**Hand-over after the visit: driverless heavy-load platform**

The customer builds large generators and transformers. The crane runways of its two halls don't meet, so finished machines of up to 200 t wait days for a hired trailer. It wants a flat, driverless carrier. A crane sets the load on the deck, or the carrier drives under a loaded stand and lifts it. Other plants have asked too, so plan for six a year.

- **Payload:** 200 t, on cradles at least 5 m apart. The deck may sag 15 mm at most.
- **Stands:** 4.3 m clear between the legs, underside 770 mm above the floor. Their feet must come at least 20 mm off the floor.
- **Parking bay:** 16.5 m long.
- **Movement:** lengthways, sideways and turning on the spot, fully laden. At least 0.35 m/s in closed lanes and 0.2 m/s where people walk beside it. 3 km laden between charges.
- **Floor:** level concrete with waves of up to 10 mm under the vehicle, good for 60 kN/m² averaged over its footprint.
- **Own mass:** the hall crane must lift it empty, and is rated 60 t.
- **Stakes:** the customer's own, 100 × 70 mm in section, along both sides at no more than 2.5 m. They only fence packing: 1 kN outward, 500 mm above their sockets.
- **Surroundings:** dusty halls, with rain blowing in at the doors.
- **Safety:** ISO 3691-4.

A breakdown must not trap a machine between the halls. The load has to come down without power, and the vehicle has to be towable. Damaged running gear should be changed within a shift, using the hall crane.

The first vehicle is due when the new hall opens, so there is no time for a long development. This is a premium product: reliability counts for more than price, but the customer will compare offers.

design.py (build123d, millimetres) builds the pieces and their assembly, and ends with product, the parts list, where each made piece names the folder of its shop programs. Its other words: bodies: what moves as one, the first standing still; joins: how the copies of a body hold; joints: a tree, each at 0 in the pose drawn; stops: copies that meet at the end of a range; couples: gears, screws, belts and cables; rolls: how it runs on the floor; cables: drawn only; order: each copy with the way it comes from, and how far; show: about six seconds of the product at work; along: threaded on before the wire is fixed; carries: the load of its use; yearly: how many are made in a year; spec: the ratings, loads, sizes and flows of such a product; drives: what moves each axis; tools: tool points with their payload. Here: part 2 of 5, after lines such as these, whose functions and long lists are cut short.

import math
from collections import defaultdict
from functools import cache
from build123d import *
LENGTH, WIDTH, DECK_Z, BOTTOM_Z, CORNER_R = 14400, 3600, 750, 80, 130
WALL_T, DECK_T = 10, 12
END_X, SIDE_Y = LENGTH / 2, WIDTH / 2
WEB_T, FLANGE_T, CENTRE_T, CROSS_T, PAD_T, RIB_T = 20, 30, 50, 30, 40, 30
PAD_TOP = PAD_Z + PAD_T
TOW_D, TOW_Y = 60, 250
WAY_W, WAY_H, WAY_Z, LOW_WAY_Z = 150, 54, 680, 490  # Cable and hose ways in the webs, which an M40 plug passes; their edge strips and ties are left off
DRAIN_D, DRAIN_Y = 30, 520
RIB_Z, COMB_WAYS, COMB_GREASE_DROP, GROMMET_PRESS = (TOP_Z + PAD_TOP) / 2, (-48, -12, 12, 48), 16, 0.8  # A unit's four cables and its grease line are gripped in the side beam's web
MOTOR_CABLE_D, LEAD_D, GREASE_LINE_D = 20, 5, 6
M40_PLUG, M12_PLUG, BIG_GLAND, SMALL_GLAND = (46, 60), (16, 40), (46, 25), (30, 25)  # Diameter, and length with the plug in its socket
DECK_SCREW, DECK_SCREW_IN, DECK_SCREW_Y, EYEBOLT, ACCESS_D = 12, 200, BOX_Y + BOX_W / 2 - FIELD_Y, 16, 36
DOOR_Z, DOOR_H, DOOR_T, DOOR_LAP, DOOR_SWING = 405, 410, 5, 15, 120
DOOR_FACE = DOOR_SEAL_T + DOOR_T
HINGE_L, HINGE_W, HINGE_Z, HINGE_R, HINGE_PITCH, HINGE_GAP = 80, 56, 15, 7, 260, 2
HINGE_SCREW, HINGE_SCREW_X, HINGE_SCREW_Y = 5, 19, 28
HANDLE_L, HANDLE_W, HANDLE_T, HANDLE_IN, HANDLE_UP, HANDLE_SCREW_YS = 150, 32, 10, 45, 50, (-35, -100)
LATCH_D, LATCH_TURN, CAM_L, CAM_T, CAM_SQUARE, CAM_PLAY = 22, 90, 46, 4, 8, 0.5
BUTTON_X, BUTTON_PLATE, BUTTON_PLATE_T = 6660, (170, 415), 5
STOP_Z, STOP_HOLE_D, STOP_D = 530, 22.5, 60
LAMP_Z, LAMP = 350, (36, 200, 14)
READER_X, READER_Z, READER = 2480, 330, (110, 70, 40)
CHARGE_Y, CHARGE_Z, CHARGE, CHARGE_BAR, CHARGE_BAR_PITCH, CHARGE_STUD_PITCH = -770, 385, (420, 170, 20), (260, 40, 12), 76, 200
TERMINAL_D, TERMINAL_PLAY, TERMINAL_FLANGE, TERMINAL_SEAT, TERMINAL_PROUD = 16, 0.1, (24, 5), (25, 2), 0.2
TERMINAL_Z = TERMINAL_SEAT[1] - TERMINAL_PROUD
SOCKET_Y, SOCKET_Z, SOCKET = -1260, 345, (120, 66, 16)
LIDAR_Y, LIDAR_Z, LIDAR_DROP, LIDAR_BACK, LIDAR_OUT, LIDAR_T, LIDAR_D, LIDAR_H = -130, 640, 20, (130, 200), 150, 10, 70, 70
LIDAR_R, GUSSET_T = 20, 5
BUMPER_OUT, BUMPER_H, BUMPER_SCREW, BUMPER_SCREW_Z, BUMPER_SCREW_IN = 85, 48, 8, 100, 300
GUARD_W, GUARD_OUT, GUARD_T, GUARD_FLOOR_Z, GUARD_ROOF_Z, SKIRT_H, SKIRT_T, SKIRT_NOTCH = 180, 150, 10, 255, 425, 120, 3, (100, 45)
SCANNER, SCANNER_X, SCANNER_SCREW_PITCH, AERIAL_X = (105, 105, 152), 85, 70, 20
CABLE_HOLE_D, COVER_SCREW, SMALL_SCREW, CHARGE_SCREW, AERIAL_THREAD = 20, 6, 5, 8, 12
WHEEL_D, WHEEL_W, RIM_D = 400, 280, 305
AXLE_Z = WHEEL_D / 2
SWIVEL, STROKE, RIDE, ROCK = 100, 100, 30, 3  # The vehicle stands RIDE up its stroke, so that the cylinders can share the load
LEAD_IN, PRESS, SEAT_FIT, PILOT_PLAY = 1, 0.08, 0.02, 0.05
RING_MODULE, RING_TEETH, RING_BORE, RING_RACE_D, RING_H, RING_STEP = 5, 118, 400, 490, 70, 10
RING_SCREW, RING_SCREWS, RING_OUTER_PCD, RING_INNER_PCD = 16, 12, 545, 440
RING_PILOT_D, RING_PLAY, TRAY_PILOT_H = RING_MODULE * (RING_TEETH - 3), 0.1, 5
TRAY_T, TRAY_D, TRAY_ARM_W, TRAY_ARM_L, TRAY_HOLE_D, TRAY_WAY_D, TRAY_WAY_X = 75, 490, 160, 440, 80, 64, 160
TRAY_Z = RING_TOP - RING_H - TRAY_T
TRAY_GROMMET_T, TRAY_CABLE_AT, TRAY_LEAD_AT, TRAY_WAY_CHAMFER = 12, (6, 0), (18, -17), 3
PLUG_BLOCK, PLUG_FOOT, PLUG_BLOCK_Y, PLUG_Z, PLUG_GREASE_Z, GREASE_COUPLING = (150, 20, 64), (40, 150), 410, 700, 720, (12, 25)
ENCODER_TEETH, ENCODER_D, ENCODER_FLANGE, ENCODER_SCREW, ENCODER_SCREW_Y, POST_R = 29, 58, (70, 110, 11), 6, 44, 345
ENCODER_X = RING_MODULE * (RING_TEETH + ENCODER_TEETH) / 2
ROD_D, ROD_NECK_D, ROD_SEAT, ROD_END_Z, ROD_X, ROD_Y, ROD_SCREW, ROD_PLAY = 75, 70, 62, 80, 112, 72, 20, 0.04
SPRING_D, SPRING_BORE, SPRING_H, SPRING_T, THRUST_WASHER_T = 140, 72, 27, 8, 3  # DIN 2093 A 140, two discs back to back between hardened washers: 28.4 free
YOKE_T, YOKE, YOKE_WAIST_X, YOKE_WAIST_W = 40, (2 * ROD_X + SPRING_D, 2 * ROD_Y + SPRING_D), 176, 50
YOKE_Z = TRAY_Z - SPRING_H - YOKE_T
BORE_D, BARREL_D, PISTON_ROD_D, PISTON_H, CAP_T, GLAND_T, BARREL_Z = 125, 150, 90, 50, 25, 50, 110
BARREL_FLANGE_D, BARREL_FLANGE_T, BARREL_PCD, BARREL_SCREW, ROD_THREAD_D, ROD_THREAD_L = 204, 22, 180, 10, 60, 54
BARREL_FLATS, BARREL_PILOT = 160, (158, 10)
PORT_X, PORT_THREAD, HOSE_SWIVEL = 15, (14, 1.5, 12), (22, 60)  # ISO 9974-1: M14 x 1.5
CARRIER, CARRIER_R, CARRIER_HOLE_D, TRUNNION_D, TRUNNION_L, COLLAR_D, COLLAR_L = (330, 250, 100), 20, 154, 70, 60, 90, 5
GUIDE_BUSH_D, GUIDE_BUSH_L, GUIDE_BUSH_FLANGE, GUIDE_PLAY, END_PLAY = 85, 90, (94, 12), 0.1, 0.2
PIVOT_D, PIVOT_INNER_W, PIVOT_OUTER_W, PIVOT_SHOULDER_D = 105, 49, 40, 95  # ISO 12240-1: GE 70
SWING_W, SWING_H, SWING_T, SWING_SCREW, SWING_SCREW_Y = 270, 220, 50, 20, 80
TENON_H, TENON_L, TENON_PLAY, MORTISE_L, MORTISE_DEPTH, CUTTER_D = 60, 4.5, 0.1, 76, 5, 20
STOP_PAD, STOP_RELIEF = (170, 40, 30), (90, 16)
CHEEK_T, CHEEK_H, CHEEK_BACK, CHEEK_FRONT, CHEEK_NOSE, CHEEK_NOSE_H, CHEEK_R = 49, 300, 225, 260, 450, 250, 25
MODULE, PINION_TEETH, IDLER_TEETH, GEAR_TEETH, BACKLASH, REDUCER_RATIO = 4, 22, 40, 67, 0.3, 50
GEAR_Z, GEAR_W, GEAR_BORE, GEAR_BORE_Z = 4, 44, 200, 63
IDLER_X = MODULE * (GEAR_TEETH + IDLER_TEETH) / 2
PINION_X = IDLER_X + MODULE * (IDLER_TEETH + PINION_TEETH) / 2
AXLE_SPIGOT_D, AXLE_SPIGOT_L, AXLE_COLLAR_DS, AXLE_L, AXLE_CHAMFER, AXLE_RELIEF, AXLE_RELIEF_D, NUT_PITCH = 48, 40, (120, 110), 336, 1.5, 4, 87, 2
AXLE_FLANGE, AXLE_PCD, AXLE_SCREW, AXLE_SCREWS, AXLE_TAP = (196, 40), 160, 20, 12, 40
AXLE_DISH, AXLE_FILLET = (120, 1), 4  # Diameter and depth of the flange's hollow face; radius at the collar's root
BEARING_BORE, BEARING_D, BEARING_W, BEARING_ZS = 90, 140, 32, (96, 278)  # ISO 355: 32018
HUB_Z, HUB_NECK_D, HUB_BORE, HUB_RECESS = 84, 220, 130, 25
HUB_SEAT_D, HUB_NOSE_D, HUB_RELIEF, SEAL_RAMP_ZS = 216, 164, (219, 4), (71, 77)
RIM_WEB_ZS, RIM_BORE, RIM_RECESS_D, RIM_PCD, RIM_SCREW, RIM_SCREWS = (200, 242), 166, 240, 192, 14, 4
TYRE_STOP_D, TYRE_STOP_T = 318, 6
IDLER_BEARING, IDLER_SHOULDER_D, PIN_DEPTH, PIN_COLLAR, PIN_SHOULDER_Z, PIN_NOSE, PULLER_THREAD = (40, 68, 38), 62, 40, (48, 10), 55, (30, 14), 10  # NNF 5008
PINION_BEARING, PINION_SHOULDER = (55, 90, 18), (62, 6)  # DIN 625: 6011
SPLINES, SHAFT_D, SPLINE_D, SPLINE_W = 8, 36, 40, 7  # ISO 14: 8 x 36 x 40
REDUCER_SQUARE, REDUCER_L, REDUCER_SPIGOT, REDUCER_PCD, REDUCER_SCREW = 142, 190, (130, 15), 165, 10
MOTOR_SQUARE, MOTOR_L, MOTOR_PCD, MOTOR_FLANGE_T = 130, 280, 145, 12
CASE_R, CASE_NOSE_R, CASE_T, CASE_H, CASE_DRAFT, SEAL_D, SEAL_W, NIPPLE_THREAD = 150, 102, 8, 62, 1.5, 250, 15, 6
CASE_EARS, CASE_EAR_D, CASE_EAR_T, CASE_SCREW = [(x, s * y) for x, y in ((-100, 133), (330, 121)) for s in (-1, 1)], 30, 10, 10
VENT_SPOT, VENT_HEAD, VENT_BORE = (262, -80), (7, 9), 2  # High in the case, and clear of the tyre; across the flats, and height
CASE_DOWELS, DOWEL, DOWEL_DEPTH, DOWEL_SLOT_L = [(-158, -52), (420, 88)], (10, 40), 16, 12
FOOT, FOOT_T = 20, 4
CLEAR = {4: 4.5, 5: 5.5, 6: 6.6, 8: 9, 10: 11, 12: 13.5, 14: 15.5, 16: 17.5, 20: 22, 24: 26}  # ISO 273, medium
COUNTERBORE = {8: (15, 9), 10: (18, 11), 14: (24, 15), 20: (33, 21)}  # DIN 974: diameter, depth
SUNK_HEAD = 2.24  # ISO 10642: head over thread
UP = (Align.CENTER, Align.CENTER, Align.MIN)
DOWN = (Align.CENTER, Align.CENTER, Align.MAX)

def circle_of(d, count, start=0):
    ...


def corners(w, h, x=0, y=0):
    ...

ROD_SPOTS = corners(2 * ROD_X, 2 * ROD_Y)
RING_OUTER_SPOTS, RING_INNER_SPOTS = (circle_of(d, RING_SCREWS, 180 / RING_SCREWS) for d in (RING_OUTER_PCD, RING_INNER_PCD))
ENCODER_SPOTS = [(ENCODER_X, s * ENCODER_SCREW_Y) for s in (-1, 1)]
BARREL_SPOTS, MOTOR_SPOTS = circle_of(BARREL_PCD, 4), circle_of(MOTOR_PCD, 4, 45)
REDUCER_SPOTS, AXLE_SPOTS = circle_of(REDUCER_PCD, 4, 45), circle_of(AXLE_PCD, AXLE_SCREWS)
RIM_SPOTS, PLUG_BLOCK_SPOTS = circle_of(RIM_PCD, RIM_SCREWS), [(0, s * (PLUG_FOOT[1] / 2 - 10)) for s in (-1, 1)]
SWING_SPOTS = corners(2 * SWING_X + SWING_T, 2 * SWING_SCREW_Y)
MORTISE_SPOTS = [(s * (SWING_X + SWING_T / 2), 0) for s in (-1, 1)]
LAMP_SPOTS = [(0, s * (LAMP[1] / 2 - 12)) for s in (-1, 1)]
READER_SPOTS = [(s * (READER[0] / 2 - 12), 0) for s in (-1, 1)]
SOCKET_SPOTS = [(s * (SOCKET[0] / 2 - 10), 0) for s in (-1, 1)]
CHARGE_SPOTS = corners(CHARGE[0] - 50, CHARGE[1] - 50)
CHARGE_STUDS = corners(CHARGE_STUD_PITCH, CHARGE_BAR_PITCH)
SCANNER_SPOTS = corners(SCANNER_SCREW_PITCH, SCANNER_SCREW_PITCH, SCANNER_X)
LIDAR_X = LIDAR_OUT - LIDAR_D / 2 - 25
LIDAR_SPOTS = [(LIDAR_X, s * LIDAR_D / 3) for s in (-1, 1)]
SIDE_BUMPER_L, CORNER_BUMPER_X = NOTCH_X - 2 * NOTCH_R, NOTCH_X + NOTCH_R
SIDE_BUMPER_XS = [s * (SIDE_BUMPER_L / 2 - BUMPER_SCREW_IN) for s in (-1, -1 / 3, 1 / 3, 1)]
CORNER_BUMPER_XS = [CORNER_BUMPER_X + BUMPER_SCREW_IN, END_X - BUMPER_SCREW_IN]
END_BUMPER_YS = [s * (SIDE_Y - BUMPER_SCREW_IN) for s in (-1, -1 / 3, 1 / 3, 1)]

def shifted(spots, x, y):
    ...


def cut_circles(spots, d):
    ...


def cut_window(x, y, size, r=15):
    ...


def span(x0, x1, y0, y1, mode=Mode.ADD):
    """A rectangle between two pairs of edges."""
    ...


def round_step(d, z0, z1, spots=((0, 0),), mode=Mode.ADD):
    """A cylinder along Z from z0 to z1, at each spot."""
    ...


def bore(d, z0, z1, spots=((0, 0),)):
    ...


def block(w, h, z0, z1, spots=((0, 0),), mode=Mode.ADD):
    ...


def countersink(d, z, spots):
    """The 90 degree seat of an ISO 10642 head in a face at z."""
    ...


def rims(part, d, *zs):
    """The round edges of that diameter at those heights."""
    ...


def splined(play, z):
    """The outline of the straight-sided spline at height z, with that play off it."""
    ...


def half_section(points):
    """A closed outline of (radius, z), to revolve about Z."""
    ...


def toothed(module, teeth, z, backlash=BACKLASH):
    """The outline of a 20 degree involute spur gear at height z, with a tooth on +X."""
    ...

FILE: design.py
@cache
def make_lidar_gusset():
    """Braces the shelf, and ends under the lidar's window."""
    with BuildPart() as gusset:
        with BuildSketch() as outline:
            span(LIDAR_T, LIDAR_OUT, 0, LIDAR_T + LIDAR_H / 2)
            chamfer(outline.vertices().sort_by(Axis((0, 0, 0), (1, -1, 0)))[-1], LIDAR_R)
        extrude(amount=GUSSET_T / 2, both=True)
    return gusset.part


@cache
def make_charging_plate():
    """The bushes' seats are sized from the bars' face, whatever the sheet's thickness."""
    with BuildPart() as plate:
        with BuildSketch():
            RectangleRounded(*CHARGE[:2], 12)
        extrude(amount=CHARGE[2])
        bore(CLEAR[CHARGE_SCREW], 0, CHARGE[2], CHARGE_SPOTS)
        bore(TERMINAL_D, 0, CHARGE[2], CHARGE_STUDS)
        bore(TERMINAL_SEAT[0], 0, TERMINAL_SEAT[1], CHARGE_STUDS)
        chamfer(rims(plate, TERMINAL_D, TERMINAL_SEAT[1]), LEAD_IN)
        countersink(CHARGE_SCREW, CHARGE[2], CHARGE_SPOTS)
    return plate.part


CHARGE_BAR_SPOTS = [(s * CHARGE_STUD_PITCH / 2, 0) for s in (-1, 1)]


@cache
def make_charging_bar():
    with BuildPart() as bar:
        Box(*CHARGE_BAR, align=UP)
        bore(CHARGE_SCREW, 0, CHARGE_BAR[2], CHARGE_BAR_SPOTS)
    return bar.part


@cache
def make_terminal_bush():
    """Carries the current from the bar to the cable's lug. It is longer than its hole, so the screw's force goes from brass to brass, and not through the laminate."""
    length = CHARGE[2] - TERMINAL_Z
    with BuildPart() as bush:
        round_step(TERMINAL_D - TERMINAL_PLAY, 0, length)
        round_step(TERMINAL_FLANGE[0], -TERMINAL_FLANGE[1], 0)
        bore(CLEAR[CHARGE_SCREW], -TERMINAL_FLANGE[1], length)
        chamfer(rims(bush, TERMINAL_D - TERMINAL_PLAY, length), LEAD_IN / 2)
    return bush.part


# ======== Wheel unit: swivel and lift

ENCODER_HOLE_D, ENCODER_SINK = ENCODER_D + 4, (11, 35)


@cache
def make_tray():
    """Hangs on the ring, in whose bore its pilot sits; its arm carries the encoder and meets the stop posts."""
    top, pilot = TRAY_T + TRAY_PILOT_H, RING_BORE - RING_PLAY
    with BuildPart() as tray:
        with BuildSketch() as outline:
            Circle(TRAY_D / 2)
            span(0, TRAY_ARM_L, -TRAY_ARM_W / 2, TRAY_ARM_W / 2)
            fillet(outline.vertices().filter_by(lambda v: v.X > 0), 20)
        extrude(amount=TRAY_T)
        round_step(pilot, TRAY_T, top)
        bore(TRAY_HOLE_D, 0, top)
        bore(TRAY_WAY_D, 0, top, [(-TRAY_WAY_X, 0), (TRAY_WAY_X, 0)])
        bore(ENCODER_HOLE_D, 0, TRAY_T, [(ENCODER_X, 0)])
        bore(CLEAR[RING_SCREW], 0, TRAY_T, RING_INNER_SPOTS)
        bore(CLEAR[ENCODER_SCREW], 0, TRAY_T, ENCODER_SPOTS)
        bore(ENCODER_SINK[0], 0, ENCODER_SINK[1], ENCODER_SPOTS)
        bore(CLEAR[ROD_SCREW], 0, top, ROD_SPOTS)
        bore(ROD_NECK_D, 0, ROD_SEAT, ROD_SPOTS)
        chamfer(rims(tray, ROD_NECK_D, 0) + rims(tray, pilot, top), LEAD_IN)
        chamfer(rims(tray, TRAY_HOLE_D, top) + rims(tray, TRAY_WAY_D, top), TRAY_WAY_CHAMFER)
    return tray.part


ROD_L, ROD_SHOULDER, ROD_TAP = TRAY_Z + ROD_SEAT - ROD_END_Z, YOKE_Z - ROD_END_Z, 42


@cache
def make_guide_rod():
    """Hard-chromed; its neck stands deep in the tray, and its shoulder holds the upper carrier against the disc springs."""
    with BuildPart() as rod:
        round_step(ROD_D, 0, ROD_SHOULDER)
        round_step(ROD_NECK_D - ROD_PLAY, ROD_SHOULDER, ROD_L)
        chamfer(rims(rod, ROD_D, 0) + rims(rod, ROD_NECK_D - ROD_PLAY, ROD_L), LEAD_IN)
        bore(ROD_SCREW, ROD_L - ROD_TAP, ROD_L)
    return rod.part


YOKE_ROD_HOLE_D, YOKE_HOLE_D, YOKE_HOLD_SPOTS = ROD_NECK_D + 0.5, ROD_THREAD_D + 0.5, corners(60, 230)


@cache
def make_upper_carrier():
    """Takes the piston's force to the four spring stacks; the motor cables pass through its waists."""
    with BuildPart() as carrier:
        with BuildSketch():
            RectangleRounded(*YOKE, SPRING_D / 2)
            with Locations((-YOKE[0] / 2, 0), (YOKE[0] / 2, 0)):
                SlotCenterToCenter(YOKE[0] - 2 * YOKE_WAIST_X, YOKE_WAIST_W, mode=Mode.SUBTRACT)
        extrude(amount=YOKE_T)
        bore(CLEAR[8], 0, YOKE_T, YOKE_HOLD_SPOTS)
        bore(YOKE_ROD_HOLE_D, 0, YOKE_T, ROD_SPOTS)
        bore(YOKE_HOLE_D, 0, YOKE_T)
    return carrier.part


TRUNNION_X, TRUNNION_PLAY, BARREL_TAP, TONGUE_W, TONGUE_L = CARRIER[0] / 2 + COLLAR_L, SEAT_FIT, 26, COLLAR_D + 6, 2


@cache
def make_lower_carrier():
    """Holds the cylinder by its pilot, and the guide bushes; the rocker's bearings sit on its trunnions (g6)."""
    top = CARRIER[2] / 2
    with BuildPart() as carrier:
        with BuildSketch():
            RectangleRounded(*CARRIER[:2], CARRIER_R)
            Rectangle(CARRIER[0] + 2 * TONGUE_L, TONGUE_W)
            Circle(CARRIER_HOLE_D / 2, mode=Mode.SUBTRACT)
        extrude(amount=top, both=True)
        for side in (Plane.YZ, Plane.ZY):
            with BuildSketch(side.offset(CARRIER[0] / 2)):
                Circle(COLLAR_D / 2)
            extrude(amount=COLLAR_L)
            with BuildSketch(side.offset(TRUNNION_X)):
                Circle((TRUNNION_D - TRUNNION_PLAY) / 2)
            extrude(amount=TRUNNION_L)
        ends = carrier.edges().group_by(Axis.X)
        chamfer(ends[0] + ends[-1], LEAD_IN)
        bore(GUIDE_BUSH_D, -top, top, ROD_SPOTS)
        bore(BARREL_PILOT[0], top - BARREL_PILOT[1] - LEAD_IN, top)
        chamfer(rims(carrier, GUIDE_BUSH_D, top) + rims(carrier, BARREL_PILOT[0], top), LEAD_IN)
        bore(BARREL_SCREW, top - BARREL_TAP, top, BARREL_SPOTS)
    return carrier.part


# ======== Wheel unit: rocker and drive trains


SWING_TAP, RELIEF_Y = 42, (TENON_H - TENON_PLAY + CUTTER_D) / 2
PIVOT_SEAT_D = PIVOT_D - SEAT_FIT  # M7


@cache
def make_swing_wall():
    """Its tenons pass the load to the cheeks; the screws take only the bending."""
    with BuildPart() as wall:
        with BuildSketch():
            Rectangle(SWING_W, SWING_H)
            Rectangle(SWING_W + 2 * TENON_L, TENON_H - TENON_PLAY)
            cut_circles(corners(SWING_W, 2 * RELIEF_Y), CUTTER_D)
        extrude(amount=-SWING_T)
        bore(PIVOT_SHOULDER_D, -SWING_T, 0)
        bore(PIVOT_SEAT_D, -PIVOT_OUTER_W, 0)
        chamfer(rims(wall, PIVOT_SEAT_D, 0), LEAD_IN)
        for x in (-SWING_W / 2, SWING_W / 2 - SWING_TAP):
            with BuildSketch(Plane.YZ.offset(x)):
                with Locations((-SWING_SCREW_Y, -SWING_T / 2), (SWING_SCREW_Y, -SWING_T / 2)):
                    Circle(SWING_SCREW / 2)
            extrude(amount=SWING_TAP, mode=Mode.SUBTRACT)
    return wall.part


CHEEK_BORES = [(0, AXLE_SPIGOT_D), (IDLER_X, IDLER_BEARING[0]), (PINION_X, REDUCER_SPIGOT[0])]
CASE_TAP, CASE_TAP_DRILL = 22, 8.5


@cache
def make_cheek():
    """The side of the swing frame, and the back of the gearbox; both its faces are milled, and the seat of the axle's flange is left bare of paint."""
    with BuildPart() as cheek:
        with BuildSketch() as outline:
            upper = [(CHEEK_NOSE, CHEEK_NOSE_H / 2), (CHEEK_FRONT, CHEEK_H / 2), (-CHEEK_BACK, CHEEK_H / 2)]
            Polygon(*upper, *[(x, -y) for x, y in reversed(upper)], align=None)
            fillet(outline.vertices(), CHEEK_R)
        extrude(amount=-CHEEK_T)
        for x, d in CHEEK_BORES:
            bore(d, -CHEEK_T, 0, [(x, 0)])
            chamfer(rims(cheek, d, 0), LEAD_IN)
        for d, spots in ((SWING_SCREW, SWING_SPOTS), (REDUCER_SCREW, shifted(REDUCER_SPOTS, PINION_X, 0))):
            bore(CLEAR[d], -CHEEK_T, 0, spots)
            bore(COUNTERBORE[d][0], -COUNTERBORE[d][1], 0, spots)
        bore(AXLE_SCREW, -AXLE_TAP, 0, AXLE_SPOTS)
        bore(DOWEL[0] - SEAT_FIT, -CHEEK_T, 0, CASE_DOWELS)
        with BuildSketch(Plane.XY.offset(-CHEEK_T)):
            with Locations(*MORTISE_SPOTS):
                RectangleRounded(MORTISE_L, TENON_H, CUTTER_D / 2)
        extrude(amount=MORTISE_DEPTH, mode=Mode.SUBTRACT)
        bore(CASE_TAP_DRILL, -CHEEK_T, 0, CASE_EARS)
        bore(CASE_SCREW, -CASE_TAP, 0, CASE_EARS)
    return cheek.part


@cache
def make_rocker_stop():
    """Its two horns, on y = 0, meet the lower carrier."""
    with BuildPart() as pad:
        with BuildSketch():
            span(-STOP_PAD[0] / 2, STOP_PAD[0] / 2, -STOP_PAD[1], 0)
            cut_window(0, 0, (STOP_RELIEF[0], 2 * STOP_RELIEF[1]), 10)
        extrude(amount=STOP_PAD[2] / 2, both=True)
    return pad.part


NUT_Z, CONE_PLAY = BEARING_ZS[1] + BEARING_W, 0.02


@cache
def make_stub_axle():
    """Its flange is screwed to the cheek from outside, and is dished, so that it bears only on the ring under its screws. The cones stand still and slide on it (g6), so that the locknut on its M90 x 2 thread sets them."""
    with BuildPart() as axle:
        round_step(AXLE_FLANGE[0], 0, AXLE_FLANGE[1])
        Cone(AXLE_DISH[0] / 2, (AXLE_SPIGOT_D - PILOT_PLAY) / 2, AXLE_DISH[1], align=UP, mode=Mode.SUBTRACT)
        round_step(AXLE_SPIGOT_D - PILOT_PLAY, -AXLE_SPIGOT_L, AXLE_DISH[1])
        with Locations((0, 0, AXLE_FLANGE[1])):
            Cone(AXLE_COLLAR_DS[0] / 2, AXLE_COLLAR_DS[1] / 2, BEARING_ZS[0] - AXLE_FLANGE[1], align=UP)
        fillet(rims(axle, AXLE_COLLAR_DS[0], AXLE_FLANGE[1]), AXLE_FILLET)
        round_step(BEARING_BORE - SEAT_FIT, BEARING_ZS[0], NUT_Z - AXLE_RELIEF)
        round_step(AXLE_RELIEF_D, NUT_Z - AXLE_RELIEF, NUT_Z)
        round_step(BEARING_BORE, NUT_Z, AXLE_L)
        chamfer(rims(axle, AXLE_SPIGOT_D - PILOT_PLAY, -AXLE_SPIGOT_L) + rims(axle, BEARING_BORE, AXLE_L), AXLE_CHAMFER)
        bore(CLEAR[AXLE_SCREW], 0, AXLE_FLANGE[1], AXLE_SPOTS)
    return axle.part


HUB_FACE, HUB_END, HUB_TAP = GEAR_Z + GEAR_W, HUB_Z + WHEEL_W, 28
HUB_TIP, RIM_START = HUB_END - HUB_RECESS, HUB_Z - TYRE_STOP_T
CUP_SEAT_D, IDLER_SEAT_D = BEARING_D - 2 * SEAT_FIT, IDLER_BEARING[1] - SEAT_FIT  # N7: both outer rings turn under the load


@cache
def make_hub():
    """The wheel's gear is cut on its inner end, round the axle's flange and its screws. The gear case slides over the rest, and the rim is screwed to its shoulder."""
    seat, shoulder = HUB_SEAT_D - PILOT_PLAY, RIM_WEB_ZS[0]
    with BuildPart() as hub:
        extrude(toothed(MODULE, GEAR_TEETH, GEAR_Z), amount=GEAR_W)
        round_step(HUB_RELIEF[0], HUB_FACE, SEAL_RAMP_ZS[0])
        round_step(HUB_NECK_D, HUB_FACE + HUB_RELIEF[1], SEAL_RAMP_ZS[0])
        with Locations((0, 0, SEAL_RAMP_ZS[0])):
            Cone(HUB_NECK_D / 2, seat / 2, SEAL_RAMP_ZS[1] - SEAL_RAMP_ZS[0], align=UP)
        round_step(seat, SEAL_RAMP_ZS[1], shoulder)
        round_step(HUB_NOSE_D, shoulder, HUB_TIP)
        bore(GEAR_BORE, GEAR_Z, GEAR_BORE_Z)
        bore(HUB_BORE, GEAR_BORE_Z, HUB_TIP)
        bore(CUP_SEAT_D, GEAR_BORE_Z, BEARING_ZS[0] + BEARING_W)
        bore(CUP_SEAT_D, BEARING_ZS[1], HUB_TIP)
        chamfer(rims(hub, CUP_SEAT_D, GEAR_BORE_Z, HUB_TIP) + rims(hub, seat, shoulder), LEAD_IN)
        bore(RIM_SCREW, shoulder - HUB_TAP, shoulder, RIM_SPOTS)
    return hub.part


RIM_SEAT_D = HUB_SEAT_D + PILOT_PLAY  # G7


@cache
def make_rim():
    """Comes off the hub with its tyre, and leaves gearbox and bearings shut."""
    with BuildPart() as rim:
        round_step(TYRE_STOP_D, RIM_START, HUB_Z)
        round_step(RIM_D + PRESS, HUB_Z, HUB_END)
        bore(RIM_BORE, RIM_START, HUB_END)
        bore(RIM_SEAT_D, RIM_START, RIM_WEB_ZS[0])
        bore(RIM_RECESS_D, RIM_WEB_ZS[1], HUB_END)
        chamfer(rims(rim, RIM_SEAT_D, RIM_START) + rims(rim, RIM_D + PRESS, HUB_END), 2 * LEAD_IN)
        bore(CLEAR[RIM_SCREW], *RIM_WEB_ZS, RIM_SPOTS)
    return rim.part

@cache
def make_idler():
    with BuildPart() as gear:
        extrude(toothed(MODULE, IDLER_TEETH, 0), amount=GEAR_W)
        bore(IDLER_SHOULDER_D, 0, GEAR_W)
        bore(IDLER_SEAT_D, GEAR_W - IDLER_BEARING[2], GEAR_W)
        chamfer(rims(gear, IDLER_SEAT_D, GEAR_W), LEAD_IN)
    return gear.part


JOURNAL_D, JOURNAL_Z, JOURNAL_RELIEF = PINION_BEARING[0] + 0.015, GEAR_W + PINION_SHOULDER[1], (54.4, 2)
PINION_L = JOURNAL_Z + PINION_BEARING[2]


@cache
def make_pinion():
    """Splined on the reducer's shaft; its journal (k6) runs in a bearing in the gear case, which keeps it against the shaft's collar."""
    with BuildPart() as gear:
        extrude(toothed(MODULE, PINION_TEETH, 0), amount=GEAR_W)
        round_step(PINION_SHOULDER[0], GEAR_W, JOURNAL_Z)
        round_step(JOURNAL_RELIEF[0], JOURNAL_Z, PINION_L)
        round_step(JOURNAL_D, JOURNAL_Z + JOURNAL_RELIEF[1], PINION_L)
        bore(SHAFT_D, 0, PINION_L)
        chamfer(rims(gear, SHAFT_D, 0) + rims(gear, JOURNAL_D, PINION_L), LEAD_IN)
        extrude(splined(0, 0), amount=PINION_L, mode=Mode.SUBTRACT)
    return gear.part


PIN_D, PIN_SEAT_D = IDLER_BEARING[0] - SEAT_FIT, IDLER_BEARING[0] + 0.015
PIN_END, PULLER_TAP = PIN_SHOULDER_Z + PIN_NOSE[1], 18


@cache
def make_idler_pin():
    """The bearing is pressed (k6) up to its collar. It slides (g6) into the cheek and the gear case, which shut it in and bear it at both ends; its nose is tapped for a puller."""
    with BuildPart() as pin:
        round_step(PIN_D, -PIN_DEPTH, 0)
        round_step(PIN_COLLAR[0], 0, PIN_COLLAR[1])
        round_step(PIN_SEAT_D, PIN_COLLAR[1], PIN_SHOULDER_Z)
        round_step(PIN_NOSE[0] - PILOT_PLAY, PIN_SHOULDER_Z, PIN_END)
        chamfer(rims(pin, PIN_D, -PIN_DEPTH) + rims(pin, PIN_SEAT_D, PIN_SHOULDER_Z) + rims(pin, PIN_NOSE[0] - PILOT_PLAY, PIN_END), LEAD_IN)
        bore(PULLER_THREAD, PIN_END - PULLER_TAP, PIN_END)
    return pin.part


SEAL_Z, PINION_END = CASE_H - CASE_T, GEAR_Z + PINION_L
# (x, diameter, top) of the bosses for the seal, the idler's pin and the pinion's bearing, and of the steps that are bored into them from inside
CASE_BOSSES = [(0, SEAL_D + 22, SEAL_Z + SEAL_W + 5), (IDLER_X, 56, PIN_END + 8), (PINION_X, 112, PINION_END + 18)]
SEAL_BORES = [(0, SEAL_D, SEAL_Z + SEAL_W), (0, HUB_NECK_D + 14, CASE_BOSSES[0][2])]
PIN_BORES = [(IDLER_X, IDLER_BEARING[0] + 4, PIN_SHOULDER_Z + END_PLAY), (IDLER_X, PIN_NOSE[0], PIN_END + 1)]
BEARING_BORES = [(PINION_X, PINION_BEARING[1] + SEAT_FIT, PINION_END + END_PLAY), (PINION_X, PINION_BEARING[1] - 8, PINION_END + 10)]


def case_outline(inset, z):
    """Two circles, about the axle and the pinion, and their tangents."""
    big, small = CASE_R - inset, CASE_NOSE_R - inset
    lean = math.degrees(math.acos((big - small) / PINION_X))
    a, b = Vector(big, 0).rotate(Axis.Z, lean), Vector(small, 0).rotate(Axis.Z, lean) + Vector(PINION_X, 0)
    with BuildSketch(Plane.XY.offset(z)) as outline:
        with BuildLine():
            ThreePointArc(a, (-big, 0), (a.X, -a.Y))
            Line((a.X, -a.Y), (b.X, -b.Y))
            ThreePointArc((b.X, -b.Y), (PINION_X + small, 0), b)
            Line(b, a)
        make_face()
    return outline.sketch


CASE_LEAN, CASE_FILLET = math.tan(math.radians(CASE_DRAFT)), 4
DOWEL_LINE = (Vector(CASE_DOWELS[1]) - Vector(CASE_DOWELS[0])).normalized()


def case_outside(stock):
    """The gear case before it is cored, with that stock on its joint face."""
    shell = case_outline(-stock * CASE_LEAN, -stock)
    with BuildPart() as case:
        extrude(shell, amount=CASE_H + stock, taper=CASE_DRAFT)
        fillet(case.edges().group_by(Axis.Z)[-1], CASE_FILLET + 2)
        for x, y in CASE_EARS + CASE_DOWELS:
            with BuildSketch(Plane.XY.offset(-stock)):
                SlotCenterPoint(((x + min(max(x, 0), PINION_X)) / 2, y / 2), (x, y), CASE_EAR_D + 2 * stock * CASE_LEAN)
            extrude(amount=CASE_EAR_T + stock, taper=CASE_DRAFT)
        for x, d, top in CASE_BOSSES:
            with Locations((x, 0, CASE_H)):
                Cone(d / 2, d / 2 - 1, top - CASE_H, align=UP)
    return case.part


def case_inside(stock):
    """The room for the gears, down to that far under the joint face."""
    room = case_outline(CASE_T - stock * CASE_LEAN, -stock)
    with BuildPart() as inside:
        extrude(room, amount=SEAL_Z + stock, taper=CASE_DRAFT)
        fillet(inside.edges().group_by(Axis.Z)[-1], CASE_FILLET)
    return inside.part


def dowel_slot():
    """The far dowel's hole is long toward the near one, so their pitch needn't match."""
    width = DOWEL[0] + SEAT_FIT
    with BuildSketch() as slot:
        SlotCenterPoint(CASE_DOWELS[0], Vector(CASE_DOWELS[0]) + DOWEL_LINE * (DOWEL_SLOT_L - width) / 2, width)
    return slot.sketch


@cache
def make_gear_case():
    """Its dowels enter first, and lead it on to the outer ends of pinion and idler pin. It is packed with grease, and its joint face is closed with anaerobic sealant."""
    outside, inside, slot = case_outside(0), case_inside(0), dowel_slot()
    with BuildPart() as case:
        add(outside)
        add(inside, mode=Mode.SUBTRACT)
        for x, d, top in SEAL_BORES + PIN_BORES + BEARING_BORES:
            bore(d, SEAL_Z, top, [(x, 0)])
        chamfer(rims(case, SEAL_D, SEAL_Z) + rims(case, BEARING_BORES[0][1], SEAL_Z) + rims(case, PIN_NOSE[0], PIN_BORES[0][2]), LEAD_IN)
        bore(NIPPLE_THREAD, SEAL_Z, CASE_BOSSES[2][2], [(PINION_X, 0)])
        bore(NIPPLE_THREAD, SEAL_Z, CASE_H, [VENT_SPOT])
        bore(CLEAR[CASE_SCREW], 0, CASE_EAR_T, CASE_EARS)
        bore(DOWEL[0] + SEAT_FIT, 0, CASE_EAR_T, CASE_DOWELS[1:])
        extrude(slot, amount=CASE_EAR_T, mode=Mode.SUBTRACT)
        mouths = [edge for edge in case.edges().group_by(Axis.Z)[0] if any((edge @ 0.5 - Vector(spot)).length < DOWEL[0] for spot in CASE_DOWELS)]
        chamfer(mouths, LEAD_IN)
    return case.part


# ======== Bought parts of the wheel unit

RACE_GAP, BALL_D = 1, 20


@cache
def make_ring_outer():
    """Toothed ring of the slewing bearing; its top face is z = RING_H."""
    with BuildPart() as ring:
        extrude(toothed(RING_MODULE, RING_TEETH, RING_STEP, 0.5), amount=RING_H - 2 * RING_STEP)
        round_step(RING_PILOT_D, RING_H - RING_STEP, RING_H)
        bore(RING_RACE_D + 2 * RACE_GAP, 0, RING_H)
        revolve(race(RING_RACE_D / 2, RING_H / 2, BALL_D / 2 + 0.03), Axis.Z, mode=Mode.SUBTRACT)
        bore(RING_SCREW, RING_H - 40, RING_H, RING_OUTER_SPOTS)
    return ring.part


def race(r, z, size):
    """The square section that a row of balls fills."""
    return half_section(corners(2 * size, 2 * size, r, z))


@cache
def make_ring_inner():
    """Inner ring of the slewing bearing, with its row of balls."""
    with BuildPart() as ring:
        round_step(RING_RACE_D - 2 * RACE_GAP, 0, RING_H - RING_STEP)
        bore(RING_BORE, 0, RING_H)
        revolve(race(RING_RACE_D / 2, RING_H / 2, BALL_D / 2), Axis.Z)
        bore(RING_SCREW, 0, 40, RING_INNER_SPOTS)
    return ring.part


ENCODER_L, ENCODER_PINION = 62, (14, 16)


@cache
def make_encoder():
    with BuildPart() as encoder:
        with BuildSketch():
            RectangleRounded(*ENCODER_FLANGE[:2], 12)
        extrude(amount=ENCODER_FLANGE[2])
        round_step(ENCODER_D, -ENCODER_L, 0)
        round_step(16, -ENCODER_L - 10, -ENCODER_L)
        bore(10.06, -30, ENCODER_FLANGE[2])
        bore(20, -36, -30)
        bore(ENCODER_SCREW, 0, ENCODER_FLANGE[2], shifted(ENCODER_SPOTS, -ENCODER_X, 0))
    return encoder.part


@cache
def make_encoder_pinion():
    with BuildPart() as pinion:
        extrude(toothed(RING_MODULE, ENCODER_TEETH, ENCODER_PINION[0], 0.5), amount=ENCODER_PINION[1])
        round_step(10, -30.05, ENCODER_PINION[0])
        round_step(19, -35.95, -30.05)
    return pinion.part


@cache
def make_spring_stack():
    """The discs bear with their outer edges on the washers."""
    pilot, inner, outer, low, middle = YOKE_ROD_HOLE_D / 2, SPRING_BORE / 2, SPRING_D / 2, THRUST_WASHER_T, SPRING_H / 2
    half = [(inner + 1, middle), (outer, low + SPRING_T), (outer, 0), (pilot, 0), (pilot, low), (outer - 1, low), (inner, middle - SPRING_T)]
    with BuildPart() as stack:
        revolve(half_section(half + [(r, SPRING_H - z) for r, z in half[:0:-1]]), Axis.Z)
    return stack.part


PISTON_Z = BARREL_Z + CAP_T + RIDE
GLAND_Z, BARREL_SEAT_Z = BARREL_Z + CAP_T + PISTON_H + STROKE, AXLE_Z + CARRIER[2] / 2


@cache
def make_cylinder_barrel():
    with BuildPart() as barrel:
        round_step(BARREL_D, BARREL_Z, GLAND_Z + GLAND_T)
        with BuildSketch(Plane.XY.offset(BARREL_SEAT_Z)):
            Circle(BARREL_FLANGE_D / 2)
            Rectangle(BARREL_FLATS, BARREL_FLATS, rotation=45, mode=Mode.INTERSECT)
        extrude(amount=BARREL_FLANGE_T)
        round_step(BARREL_PILOT[0] - RING_PLAY, BARREL_SEAT_Z - BARREL_PILOT[1], BARREL_SEAT_Z)
        chamfer(rims(barrel, BARREL_D, BARREL_Z), 3)
        bore(BORE_D, BARREL_Z + CAP_T, GLAND_Z)
        bore(PISTON_ROD_D + 0.08, GLAND_Z, GLAND_Z + GLAND_T)
        bore(CLEAR[BARREL_SCREW], BARREL_SEAT_Z, BARREL_SEAT_Z + BARREL_FLANGE_T, BARREL_SPOTS)
    return barrel.part


ROD_TOP, OIL_WAY_D, STROKE_PLUG = YOKE_Z + ROD_THREAD_L, 6, (22, 10, 8)
PORT_SPOTS = [(-PORT_X, 0), (PORT_X, 0)]  # To the room under the piston, and to the room over it


def side_hole(plane, spot, d, length):
    """A drilling square to the axis, from that plane outward."""
    with BuildSketch(plane, mode=Mode.PRIVATE) as hole:
        with Locations(spot):
            Circle(d / 2)
    extrude(hole.sketch, amount=length, mode=Mode.SUBTRACT)


@cache
def make_piston():
    """Both ports lie in the end of the rod, which stays at one height in the frame."""
    y, d, h = STROKE_PLUG
    with BuildPart() as piston:
        round_step(BORE_D - 0.08, PISTON_Z, PISTON_Z + PISTON_H)
        round_step(PISTON_ROD_D, PISTON_Z + PISTON_H, YOKE_Z)
        round_step(ROD_THREAD_D, YOKE_Z, ROD_TOP)
        round_step(d, ROD_TOP, ROD_TOP + h, [(0, y)])
        bore(PORT_THREAD[0], ROD_TOP - PORT_THREAD[2] - 3, ROD_TOP, PORT_SPOTS)
        bore(OIL_WAY_D, PISTON_Z, ROD_TOP, PORT_SPOTS[:1])
        bore(OIL_WAY_D, PISTON_Z + PISTON_H + 2, ROD_TOP, PORT_SPOTS[1:])
        side_hole(Plane.YZ.offset(PORT_X), (0, PISTON_Z + PISTON_H + 8), OIL_WAY_D - 1, PISTON_ROD_D)
    return piston.part


@cache
def make_hose_swivel():
    """Turns under pressure, so that the hose is never twisted; its two halves are drawn as one"""
    across, length = HOSE_SWIVEL
    with BuildPart() as swivel:
        with BuildSketch():
            RegularPolygon(across / 2, 6, major_radius=False, rotation=30)
        extrude(amount=length / 2)
        round_step(across - 4, length / 2, length)
        round_step(PORT_THREAD[0], -PORT_THREAD[2], 0)
        bore(OIL_WAY_D, -PORT_THREAD[2], length)
    return swivel.part


def sockets(face_y, way, plugs):
    """Plugs or glands, each (x, z, (diameter, length)), that stand that way along Y on a face."""
    for x, z, (d, length) in plugs:
        with Locations((x, face_y + way * length / 2, z)):
            Cylinder(d / 2, length, rotation=(90, 0, 0))


@cache
def make_plug_block():
    """Stands between the middle ribs; the unit's lines part from the frame's here."""
    plugs = [(x, PLUG_Z - PAD_TOP, plug) for x, plug in zip(COMB_WAYS, (M40_PLUG, M12_PLUG, M12_PLUG, M40_PLUG))] + [(0, PLUG_GREASE_Z - PAD_TOP, GREASE_COUPLING)]
    with BuildPart() as bulkhead:
        Box(*PLUG_BLOCK, align=UP)
        block(*PLUG_FOOT, 0, FOOT_T)
        for s in (1, -1):
            sockets(s * PLUG_BLOCK[1] / 2, s, plugs)
        bore(CLEAR[COVER_SCREW], 0, FOOT_T, PLUG_BLOCK_SPOTS)
    return bulkhead.part


def locknut(thread, d, width, slot):
    """A ring nut, with four slots for the hook spanner."""
    with BuildPart() as nut:
        round_step(d, 0, width)
        bore(thread, 0, width)
        with PolarLocations(d / 2, 4):
            Box(0.8 * slot, slot, width, align=UP, mode=Mode.SUBTRACT)
    return nut.part


ROD_NUT, AXLE_NUT = (ROD_THREAD_D, 80, 12, 7), (BEARING_BORE, 120, 24, 10)


@cache
def make_piston_nut():
    return locknut(*ROD_NUT)


@cache
def make_axle_nut():
    """Set with a socket spanner, and locked by four screws in its face: both are reached along the axle."""
    ring = locknut(*AXLE_NUT)
    with BuildPart() as nut:
        add(ring)
        with BuildSketch(Plane.XY.offset(AXLE_NUT[2])):
            with PolarLocations((AXLE_NUT[0] + AXLE_NUT[1]) / 4, 4, 45):
                RegularPolygon(2.5, 6, major_radius=False)
        extrude(amount=-4, mode=Mode.SUBTRACT)
    return nut.part


CUP_W, CUP_RS = 24, (61.5, 67)


@cache
def make_bearing_cup():
    """Its thick end, which bears on the hub's shoulder, is z = 0."""
    with BuildPart() as cup:
        revolve(half_section([(CUP_RS[0], 0), (BEARING_D / 2, 0), (BEARING_D / 2, CUP_W), (CUP_RS[1], CUP_W)]), Axis.Z)
    return cup.part


@cache
def make_bearing_cone():
    """With its rollers and cage."""
    with BuildPart() as cone:
        revolve(half_section([(BEARING_BORE / 2, 0), (CUP_RS[0] - CONE_PLAY, 0), (CUP_RS[1] - CONE_PLAY, CUP_W), (CUP_RS[0] - 3, CUP_W), (CUP_RS[0] - 3, BEARING_W), (BEARING_BORE / 2, BEARING_W)]), Axis.Z)
    return cone.part


def outer_ring(size, rows):
    """Of a bearing (bore, outside, width), with a race at each of those parts of its width."""
    race_d = (size[0] + size[1]) / 2
    with BuildPart() as ring:
        round_step(size[1], 0, size[2])
        bore(race_d + 2 * RACE_GAP, 0, size[2])
        for part in rows:
            revolve(race(race_d / 2, part * size[2], 4.53), Axis.Z, mode=Mode.SUBTRACT)
    return ring.part


def inner_ring(size, rows):
    race_d = (size[0] + size[1]) / 2
    with BuildPart() as ring:
        round_step(race_d - 2 * RACE_GAP, 0, size[2])
        bore(size[0], 0, size[2])
        for part in rows:
            revolve(race(race_d / 2, part * size[2], 4.5), Axis.Z)
    return ring.part


@cache
def make_idler_outer_ring():
    return outer_ring(IDLER_BEARING, (0.28, 0.72))


@cache
def make_idler_inner_ring():
    return inner_ring(IDLER_BEARING, (0.28, 0.72))


@cache
def make_pinion_outer_ring():
    return outer_ring(PINION_BEARING, (0.5,))


@cache
def make_pinion_inner_ring():
    return inner_ring(PINION_BEARING, (0.5,))


PIVOT_OUTER, PIVOT_INNER = ((TRUNNION_D, PIVOT_D, width) for width in (PIVOT_OUTER_W, PIVOT_INNER_W))


@cache
def make_pivot_outer_ring():
    """Its liner slides on the inner ring's hard-chromed ball, so nothing runs on the trunnion; the ball is drawn as a collar"""
    return outer_ring(PIVOT_OUTER, (0.5,))


@cache
def make_pivot_inner_ring():
    plain = inner_ring(PIVOT_INNER, (0.5,))
    with BuildPart() as ring:
        add(plain)
        chamfer(rims(ring, TRUNNION_D, 0, PIVOT_INNER_W), LEAD_IN)
    return ring.part


@cache
def make_case_dowel():
    with BuildPart() as dowel:
        round_step(DOWEL[0], 0, DOWEL[1])
    return dowel.part


@cache
def make_guide_bush():
    """Needs no grease. It is drawn as pressed in, and as one with its two wipers"""
    top = GUIDE_BUSH_FLANGE[1]
    with BuildPart() as bush:
        round_step(GUIDE_BUSH_D + PRESS, -GUIDE_BUSH_L, 0)
        round_step(GUIDE_BUSH_FLANGE[0], 0, top)
        bore(ROD_D + GUIDE_PLAY, -GUIDE_BUSH_L, top)
        chamfer(rims(bush, GUIDE_BUSH_D + PRESS, -GUIDE_BUSH_L) + rims(bush, ROD_D + GUIDE_PLAY, top), LEAD_IN)
    return bush.part


@cache
def make_tyre():
    """As sold, its steel band is 0.4 tighter than the rim; it is drawn as it lies when pressed on"""
    with BuildPart() as tyre:
        round_step(WHEEL_D, HUB_Z, HUB_END)
        bore(RIM_D, HUB_Z, HUB_END)
        chamfer(rims(tyre, WHEEL_D, HUB_Z, HUB_END), 6)
    return tyre.part


@cache
def make_shaft_seal():
    """As sold, its rubber rim is 0.4 larger and its lip 2 smaller; it is drawn as fitted"""
    lip, out = HUB_NECK_D / 2, SEAL_D / 2
    with BuildPart() as seal:
        revolve(half_section([(out, 0), (out, SEAL_W), (lip + 2, SEAL_W), (lip, 5), (lip + 4, 4), (lip + 5, SEAL_W - 3), (out - 3, SEAL_W - 3), (out - 3, 0)]), Axis.Z)
    return seal.part


HUB_CAP_H = 30


@cache
def make_hub_cap():
    """As sold, its thin skirt is 0.3 larger than the bore; it is drawn as fitted"""
    with BuildPart() as cap:
        round_step(CUP_SEAT_D + PRESS, -15, 0)
        round_step(BEARING_D, 0, HUB_CAP_H - 15)
        round_step(BEARING_D + 10, 0, 3)
        bore(BEARING_D - 4, -15, HUB_CAP_H - 21)
    return cap.part


ADAPTER_T, REDUCER_FLANGE_T, PLANET_CARRIER, SHAFT_COLLAR_D = 30, 22, (100, -110, -25), 55
SHAFT_END = CHEEK_T + PINION_END - 0.5
STATOR_L, MOTOR_PLUG, MOTOR_PLUG_Z = 205, (46, 30), -425


@cache
def make_gear_motor():
    """Reducer, stator housing, then brake and encoder; the mounting face is z = 0, and the plug stands on the -Y side."""
    flange = Plane.XY.offset(-REDUCER_L)
    with BuildPart() as case:
        with BuildSketch():
            RectangleRounded(REDUCER_SQUARE, REDUCER_SQUARE, 8)
        extrude(amount=-REDUCER_FLANGE_T)
        round_step(REDUCER_SQUARE - 3, -REDUCER_L, 0)
        round_step(REDUCER_SPIGOT[0] - PILOT_PLAY, 0, REDUCER_SPIGOT[1])
        with BuildSketch(flange.offset(-MOTOR_FLANGE_T)):
            RectangleRounded(MOTOR_SQUARE, MOTOR_SQUARE, 10)
        extrude(amount=MOTOR_FLANGE_T + ADAPTER_T)
        with BuildSketch(flange):
            Rectangle(MOTOR_SQUARE, MOTOR_SQUARE)
            cut_circles(circle_of(MOTOR_PCD + 30, 4, 45), 52)
        extrude(amount=-STATOR_L)
        round_step(MOTOR_SQUARE - 14, -REDUCER_L - MOTOR_L, -REDUCER_L)
        round_step(13, -REDUCER_L - MOTOR_FLANGE_T - 8, -REDUCER_L, MOTOR_SPOTS)
        block(MOTOR_PLUG[0], MOTOR_PLUG[1] + 10, MOTOR_PLUG_Z - MOTOR_PLUG[0] / 2, MOTOR_PLUG_Z + MOTOR_PLUG[0] / 2, [(0, -(MOTOR_SQUARE + MOTOR_PLUG[1] - 10) / 2)])
        bore(SHAFT_COLLAR_D + 0.06, PLANET_CARRIER[2], REDUCER_SPIGOT[1])
        bore(PLANET_CARRIER[0] + 1, PLANET_CARRIER[1] - 0.05, PLANET_CARRIER[2] + 0.05)
        bore(REDUCER_SCREW, -REDUCER_FLANGE_T, 0, REDUCER_SPOTS)
    return case.part


@cache
def make_reducer_output():
    """Planet carrier and splined shaft."""
    with BuildPart() as shaft:
        round_step(*PLANET_CARRIER)
        round_step(SHAFT_COLLAR_D, PLANET_CARRIER[2], CHEEK_T + GEAR_Z)
        extrude(splined(SEAT_FIT, CHEEK_T + GEAR_Z), amount=SHAFT_END - CHEEK_T - GEAR_Z)
    return shaft.part


NIPPLE_L, NIPPLE_HEAD_Z = 5.5, 8.5


@cache
def make_grease_nipple():
    """DIN 71412 C; its head points to -Y."""
    with BuildPart() as nipple:
        round_step(NIPPLE_THREAD, -NIPPLE_L, 0)
        block(9, 9, 0, 13)
        with Locations((0, -9, NIPPLE_HEAD_Z)):
            Cylinder(3.25, 10, rotation=(90, 0, 0))
    return nipple.part


@cache
def make_grease_vent():
    """Lets air and spent grease out of the gear case, and so keeps the gun's pressure off the seals; its poppet is left out"""
    across, height = VENT_HEAD
    with BuildPart() as vent:
        with BuildSketch():
            RegularPolygon(across / 2, 6, major_radius=False)
        extrude(amount=height)
        round_step(NIPPLE_THREAD, -NIPPLE_L, 0)
        bore(VENT_BORE, -NIPPLE_L, height)
    return vent.part


@cache
def make_tray_grommet():
    """Grips a motor cable and a lead above their loops."""
    with BuildPart() as grommet:
        round_step(TRAY_WAY_D + GROMMET_PRESS, 0, TRAY_GROMMET_T)
        bore(MOTOR_CABLE_D, 0, TRAY_GROMMET_T, [TRAY_CABLE_AT])
        bore(LEAD_D, 0, TRAY_GROMMET_T, [TRAY_LEAD_AT])
    return grommet.part


@cache
def make_cable_comb():
    """Sits in the web's way, with its flange toward the wheel unit."""
    with BuildPart() as comb:
        for lip, depth in ((GROMMET_PRESS / 2, -WEB_T), (6, 4)):
            with BuildSketch():
                SlotOverall(WAY_W + 2 * lip, WAY_H + 2 * lip)
            extrude(amount=depth)
        for x, d in zip(COMB_WAYS, (MOTOR_CABLE_D, LEAD_D, LEAD_D, MOTOR_CABLE_D)):
            bore(d, -WEB_T, 4, [(x, 0)])
        bore(GREASE_LINE_D, -WEB_T, 4, [(0, -COMB_GREASE_DROP)])
    return comb.part


HOSE_DROP = 3


@cache
def make_hose_comb():
    """Closes the way in the centre beam's web round a unit's two hoses."""
    with BuildPart() as comb:
        for lip, depth in ((GROMMET_PRESS / 2, -WEB_T), (6, 4)):
            with BuildSketch():
                SlotOverall(WAY_W + 2 * lip, WAY_H + 2 * lip)
            extrude(amount=depth)
        bore(HOSE_D, -WEB_T, 4, [(x, -HOSE_DROP) for x, _ in PORT_SPOTS])
    return comb.part


# ======== Screws: a cap head bears on z = 0, a sunk head is flush with it


def hex_socket(d, top, depth):
    with BuildSketch(Plane.XY.offset(top)) as socket:
        RegularPolygon(d / 2, 6, major_radius=False)
    return extrude(socket.sketch, amount=-depth, mode=Mode.SUBTRACT)


CAP_HEADS = {4: (7, 3), 5: (8.5, 4), 6: (10, 5), 8: (13, 6), 10: (16, 8), 12: (18, 10), 14: (21, 12), 16: (24, 14), 20: (30, 17), 24: (36, 19)}  # ISO 4762: head, key
SMALL_KEYS = {5: 3, 8: 5, 12: 8}


@cache
def make_cap_screw(d, length):
    with BuildPart() as screw:
        round_step(d, -length, 0)
        round_step(CAP_HEADS[d][0], 0, d)
        hex_socket(CAP_HEADS[d][1], d, 0.55 * d)
    return screw.part


@cache
def make_sunk_screw(d, length):
    with BuildPart() as screw:
        round_step(d, -length, 0)
        Cone(d / 2, SUNK_HEAD * d / 2, (SUNK_HEAD - 1) * d / 2, align=DOWN)
        hex_socket(SMALL_KEYS[d], 0, 0.44 * d)
    return screw.part


# ======== Bought door fittings: Z stands out from the wall


def hinge_leaf(side, z0, knuckles):
    """One leaf, on that side of the pin, with its knuckles (from, to) along Y."""
    spots = [(side * HINGE_SCREW_X, s * HINGE_SCREW_Y) for s in (-1, 1)]
    with BuildPart() as leaf:
        block(HINGE_W / 2 - HINGE_R - 0.5, HINGE_L, z0, HINGE_Z, [(side * (HINGE_W / 2 + HINGE_R + 0.5) / 2, 0)])
        for y0, y1 in knuckles:
            with BuildSketch(Plane.XZ.offset(-y1)):
                with Locations((0, HINGE_Z)):
                    Circle(HINGE_R - 0.1)
                span(*sorted((0, side * (HINGE_R + 1))), HINGE_Z - HINGE_R + 0.1, HINGE_Z)
            extrude(amount=y1 - y0)
        bore(CLEAR[HINGE_SCREW], z0, HINGE_Z, spots)
        countersink(HINGE_SCREW, HINGE_Z, spots)
    return leaf.part


HINGE_PIN_D, KNUCKLE = 6, 15


@cache
def make_hinge_base():
    """The wall's leaf, with the pin and the wedge that stops the door."""
    leaf = hinge_leaf(-1, 0, [(-KNUCKLE, KNUCKLE)])
    with BuildPart() as base:
        add(leaf)
        with BuildSketch(Plane.XZ):
            tip = Vector(2 * HINGE_R, 0).rotate(Axis.Z, DOOR_SWING)
            Polygon((0, HINGE_Z), (tip.X, HINGE_Z + tip.Y), (-2 * HINGE_R, HINGE_Z), align=None)
        extrude(amount=KNUCKLE, both=True)
        with Locations((0, 0, HINGE_Z)):
            Cylinder(HINGE_PIN_D / 2, HINGE_L, rotation=(90, 0, 0))
    return base.part


@cache
def make_hinge_leaf():
    leaf = hinge_leaf(1, DOOR_FACE, [(-HINGE_L / 2, -KNUCKLE - 0.1), (KNUCKLE + 0.1, HINGE_L / 2)])
    with BuildPart() as moving:
        add(leaf)
        with Locations((0, 0, HINGE_Z)):
            Cylinder(HINGE_PIN_D / 2 + 0.04, HINGE_L, rotation=(90, 0, 0), mode=Mode.SUBTRACT)
    return moving.part


CAM_Z, SPINDLE_D, LUG_R, LUG_W, LUG_Z = -DOOR_FACE - WALL_T - CAM_PLAY, 14, 12, 4, 6


@cache
def make_handle_plate():
    """Lies on the door, z = 0; the spindle is its origin, and a recess ends the handle's quarter turn."""
    with BuildPart() as plate:
        with BuildSketch():
            with Locations((0, -HANDLE_UP)):
                RectangleRounded(HANDLE_W, HANDLE_L, 8)
        extrude(amount=HANDLE_T)
        round_step(LATCH_D, CAM_Z + 0.1, 0)
        bore(SPINDLE_D + 0.08, CAM_Z, HANDLE_T)
        block(LUG_R + LUG_W, LUG_R + LUG_W, LUG_Z - 0.2, HANDLE_T, [(LUG_R / 2, LUG_R / 2)], Mode.SUBTRACT)
        bore(5, 0, HANDLE_T - 1, [(0, y) for y in HANDLE_SCREW_YS])
    return plate.part


@cache
def make_handle():
    with BuildPart() as handle:
        with BuildSketch(Plane.XY.offset(HANDLE_T + 0.1)):
            with Locations((0, -HANDLE_UP)):
                SlotOverall(HANDLE_L - 24, HANDLE_W - 10, rotation=90)
        extrude(amount=HANDLE_T)
        round_step(SPINDLE_D, CAM_Z, HANDLE_T + 1)
        block(LUG_R, LUG_W, LUG_Z, HANDLE_T, [(LUG_R / 2, 0)])
        block(CAM_SQUARE, CAM_SQUARE, CAM_Z - CAM_T + 0.3, CAM_Z)
        bore(5, CAM_Z - CAM_T, CAM_Z + 10)
    return handle.part


@cache
def make_latch_cam():
    with BuildPart() as cam:
        with BuildSketch(Plane.XY.offset(CAM_Z)):
            with Locations(((CAM_L - 10) / 2, 0)):
                SlotOverall(CAM_L + 10, 20)
            Rectangle(CAM_SQUARE + 0.1, CAM_SQUARE + 0.1, mode=Mode.SUBTRACT)
        extrude(amount=-CAM_T)
    return cam.part


# ======== Bought fittings on the walls: Z stands out from the wall


def bumper_section(length):
    """Rubber profile on its rail: X along it, Y up from its lower edge."""
    with BuildSketch(Plane.ZY.offset(-length / 2)) as section:
        span(0, BUMPER_OUT, 0, BUMPER_H)
        fillet(section.vertices().group_by(Axis.X)[-1], 10)
    return section.sketch


BUMPER_RAIL_T = 12


def bumper(length, holes, mitres=()):
    """A mitred end reaches out to the next run."""
    spots = [(x, BUMPER_SCREW_Z - BOTTOM_Z) for x in holes]
    with BuildPart() as edge:
        extrude(bumper_section(length), amount=length)
        for side in mitres:
            split(bisect_by=Plane((side * length / 2, 0, BUMPER_OUT), z_dir=(-side, 0, 1)))
        bore(CLEAR[BUMPER_SCREW], 0, BUMPER_RAIL_T, spots)
        bore(COUNTERBORE[BUMPER_SCREW][0], BUMPER_RAIL_T, BUMPER_OUT, spots)
    return edge.part


CORNER_BUMPER_L = END_X + BUMPER_OUT - CORNER_BUMPER_X
CORNER_BUMPER_MID = CORNER_BUMPER_X + CORNER_BUMPER_L / 2


@cache
def make_side_bumper():
    return bumper(SIDE_BUMPER_L, SIDE_BUMPER_XS)


@cache
def make_right_bumper():
    return bumper(CORNER_BUMPER_L, [x - CORNER_BUMPER_MID for x in CORNER_BUMPER_XS], [1])


@cache
def make_left_bumper():
    return bumper(CORNER_BUMPER_L, [CORNER_BUMPER_MID - x for x in CORNER_BUMPER_XS], [-1])

@cache
def make_end_bumper():
    return bumper(WIDTH + 2 * BUMPER_OUT, END_BUMPER_YS, [-1, 1])


STOP_BEHIND, STOP_NUT = 50, (22, 30, 6, 3)


@cache
def make_stop_button():
    with BuildPart() as button:
        round_step(22, -BUTTON_PLATE_T - 10, 0)
        round_step(19, -STOP_BEHIND, 0)
        round_step(STOP_D + 10, 0, 2)
        round_step(30, 2, 18)
        round_step(STOP_D, 18, 34)
        fillet(rims(button, STOP_D, 34), 10)
    return button.part


@cache
def make_button_nut():
    return locknut(*STOP_NUT)


def wall_fitting(size, spots, r):
    """A rounded box whose two screws lie sunk in its face."""
    with BuildPart() as body:
        with BuildSketch():
            RectangleRounded(*size[:2], r)
        extrude(amount=size[2])
        chamfer(body.edges().group_by(Axis.Z)[-1], 2)
        bore(CLEAR[COVER_SCREW], 0, size[2], spots)
        bore(11, FOOT_T, size[2], spots)
    return body.part


@cache
def make_lamp():
    return wall_fitting(LAMP, LAMP_SPOTS, LAMP[0] / 2 - 1)


@cache
def make_side_sensor():
    return wall_fitting(READER, READER_SPOTS, 8)


@cache
def make_service_socket():
    body = wall_fitting(SOCKET, SOCKET_SPOTS, 8)
    with BuildPart() as socket:
        add(body)
        round_step(26, SOCKET[2], SOCKET[2] + 6, [(-18, 0), (18, 0)])
        block(SOCKET[0] - 56, SOCKET[1] - 26, -30, 0)
    return socket.part


SCANNER_BODY_H = 105


@cache
def make_scanner():
    """Stands on z = 0; its window is the cone above the body."""
    with BuildPart() as scanner:
        with BuildSketch():
            RectangleRounded(*SCANNER[:2], 14)
        extrude(amount=SCANNER_BODY_H)
        with Locations((0, 0, SCANNER_BODY_H)):
            Cone(SCANNER[0] / 2 - 12, SCANNER[0] / 2 - 3, SCANNER[2] - SCANNER_BODY_H - 8, align=UP)
        round_step(SCANNER[0] - 4, SCANNER[2] - 8, SCANNER[2])
        block(4, 50, SCANNER_BODY_H - 32, SCANNER_BODY_H - 8, [(SCANNER[0] / 2, 0)])
        bore(5, 0, 12, shifted(SCANNER_SPOTS, -SCANNER_X, 0))
    return scanner.part


@cache
def make_aerial():
    with BuildPart() as aerial:
        round_step(AERIAL_THREAD, -GUARD_T, 0)
        Cone(13, 6, 35, align=UP)
        round_step(6, 35, 140)
    return aerial.part


@cache
def make_lidar():
    with BuildPart() as lidar:
        round_step(LIDAR_D, 0, LIDAR_H / 2)
        round_step(LIDAR_D - 8, LIDAR_H / 2, LIDAR_H)
        fillet(rims(lidar, LIDAR_D - 8, LIDAR_H), 14)
        bore(5, 0, 12, shifted(LIDAR_SPOTS, -LIDAR_X, 0))
    return lidar.part


@cache
def make_cable_bush():
    """Lines a hole of CABLE_HOLE_D for a cable of 8 or less."""
    with BuildPart() as bush:
        round_step(CABLE_HOLE_D + GROMMET_PRESS, -WALL_T, 0)
        round_step(CABLE_HOLE_D + 4, 0, 4)
        bore(8, -WALL_T, 4)
    return bush.part


def push_plug(d):
    """Pushed into a hole of that diameter, up to its flange."""
    with BuildPart() as plug:
        round_step(d + GROMMET_PRESS, -15, 0)
        round_step(d + 12, 0, 4)
    return plug.part


@cache
def make_tow_plug():
    return push_plug(TOW_D)


@cache
def make_drain_plug():
    return push_plug(DRAIN_D)


@cache
def make_eyebolt_plug():
    """Lies flush in the deck panel."""
    with BuildPart() as plug:
        round_step(EYEBOLT, -DECK_T, 0)
        hex_socket(8, 0, 6)
    return plug.part
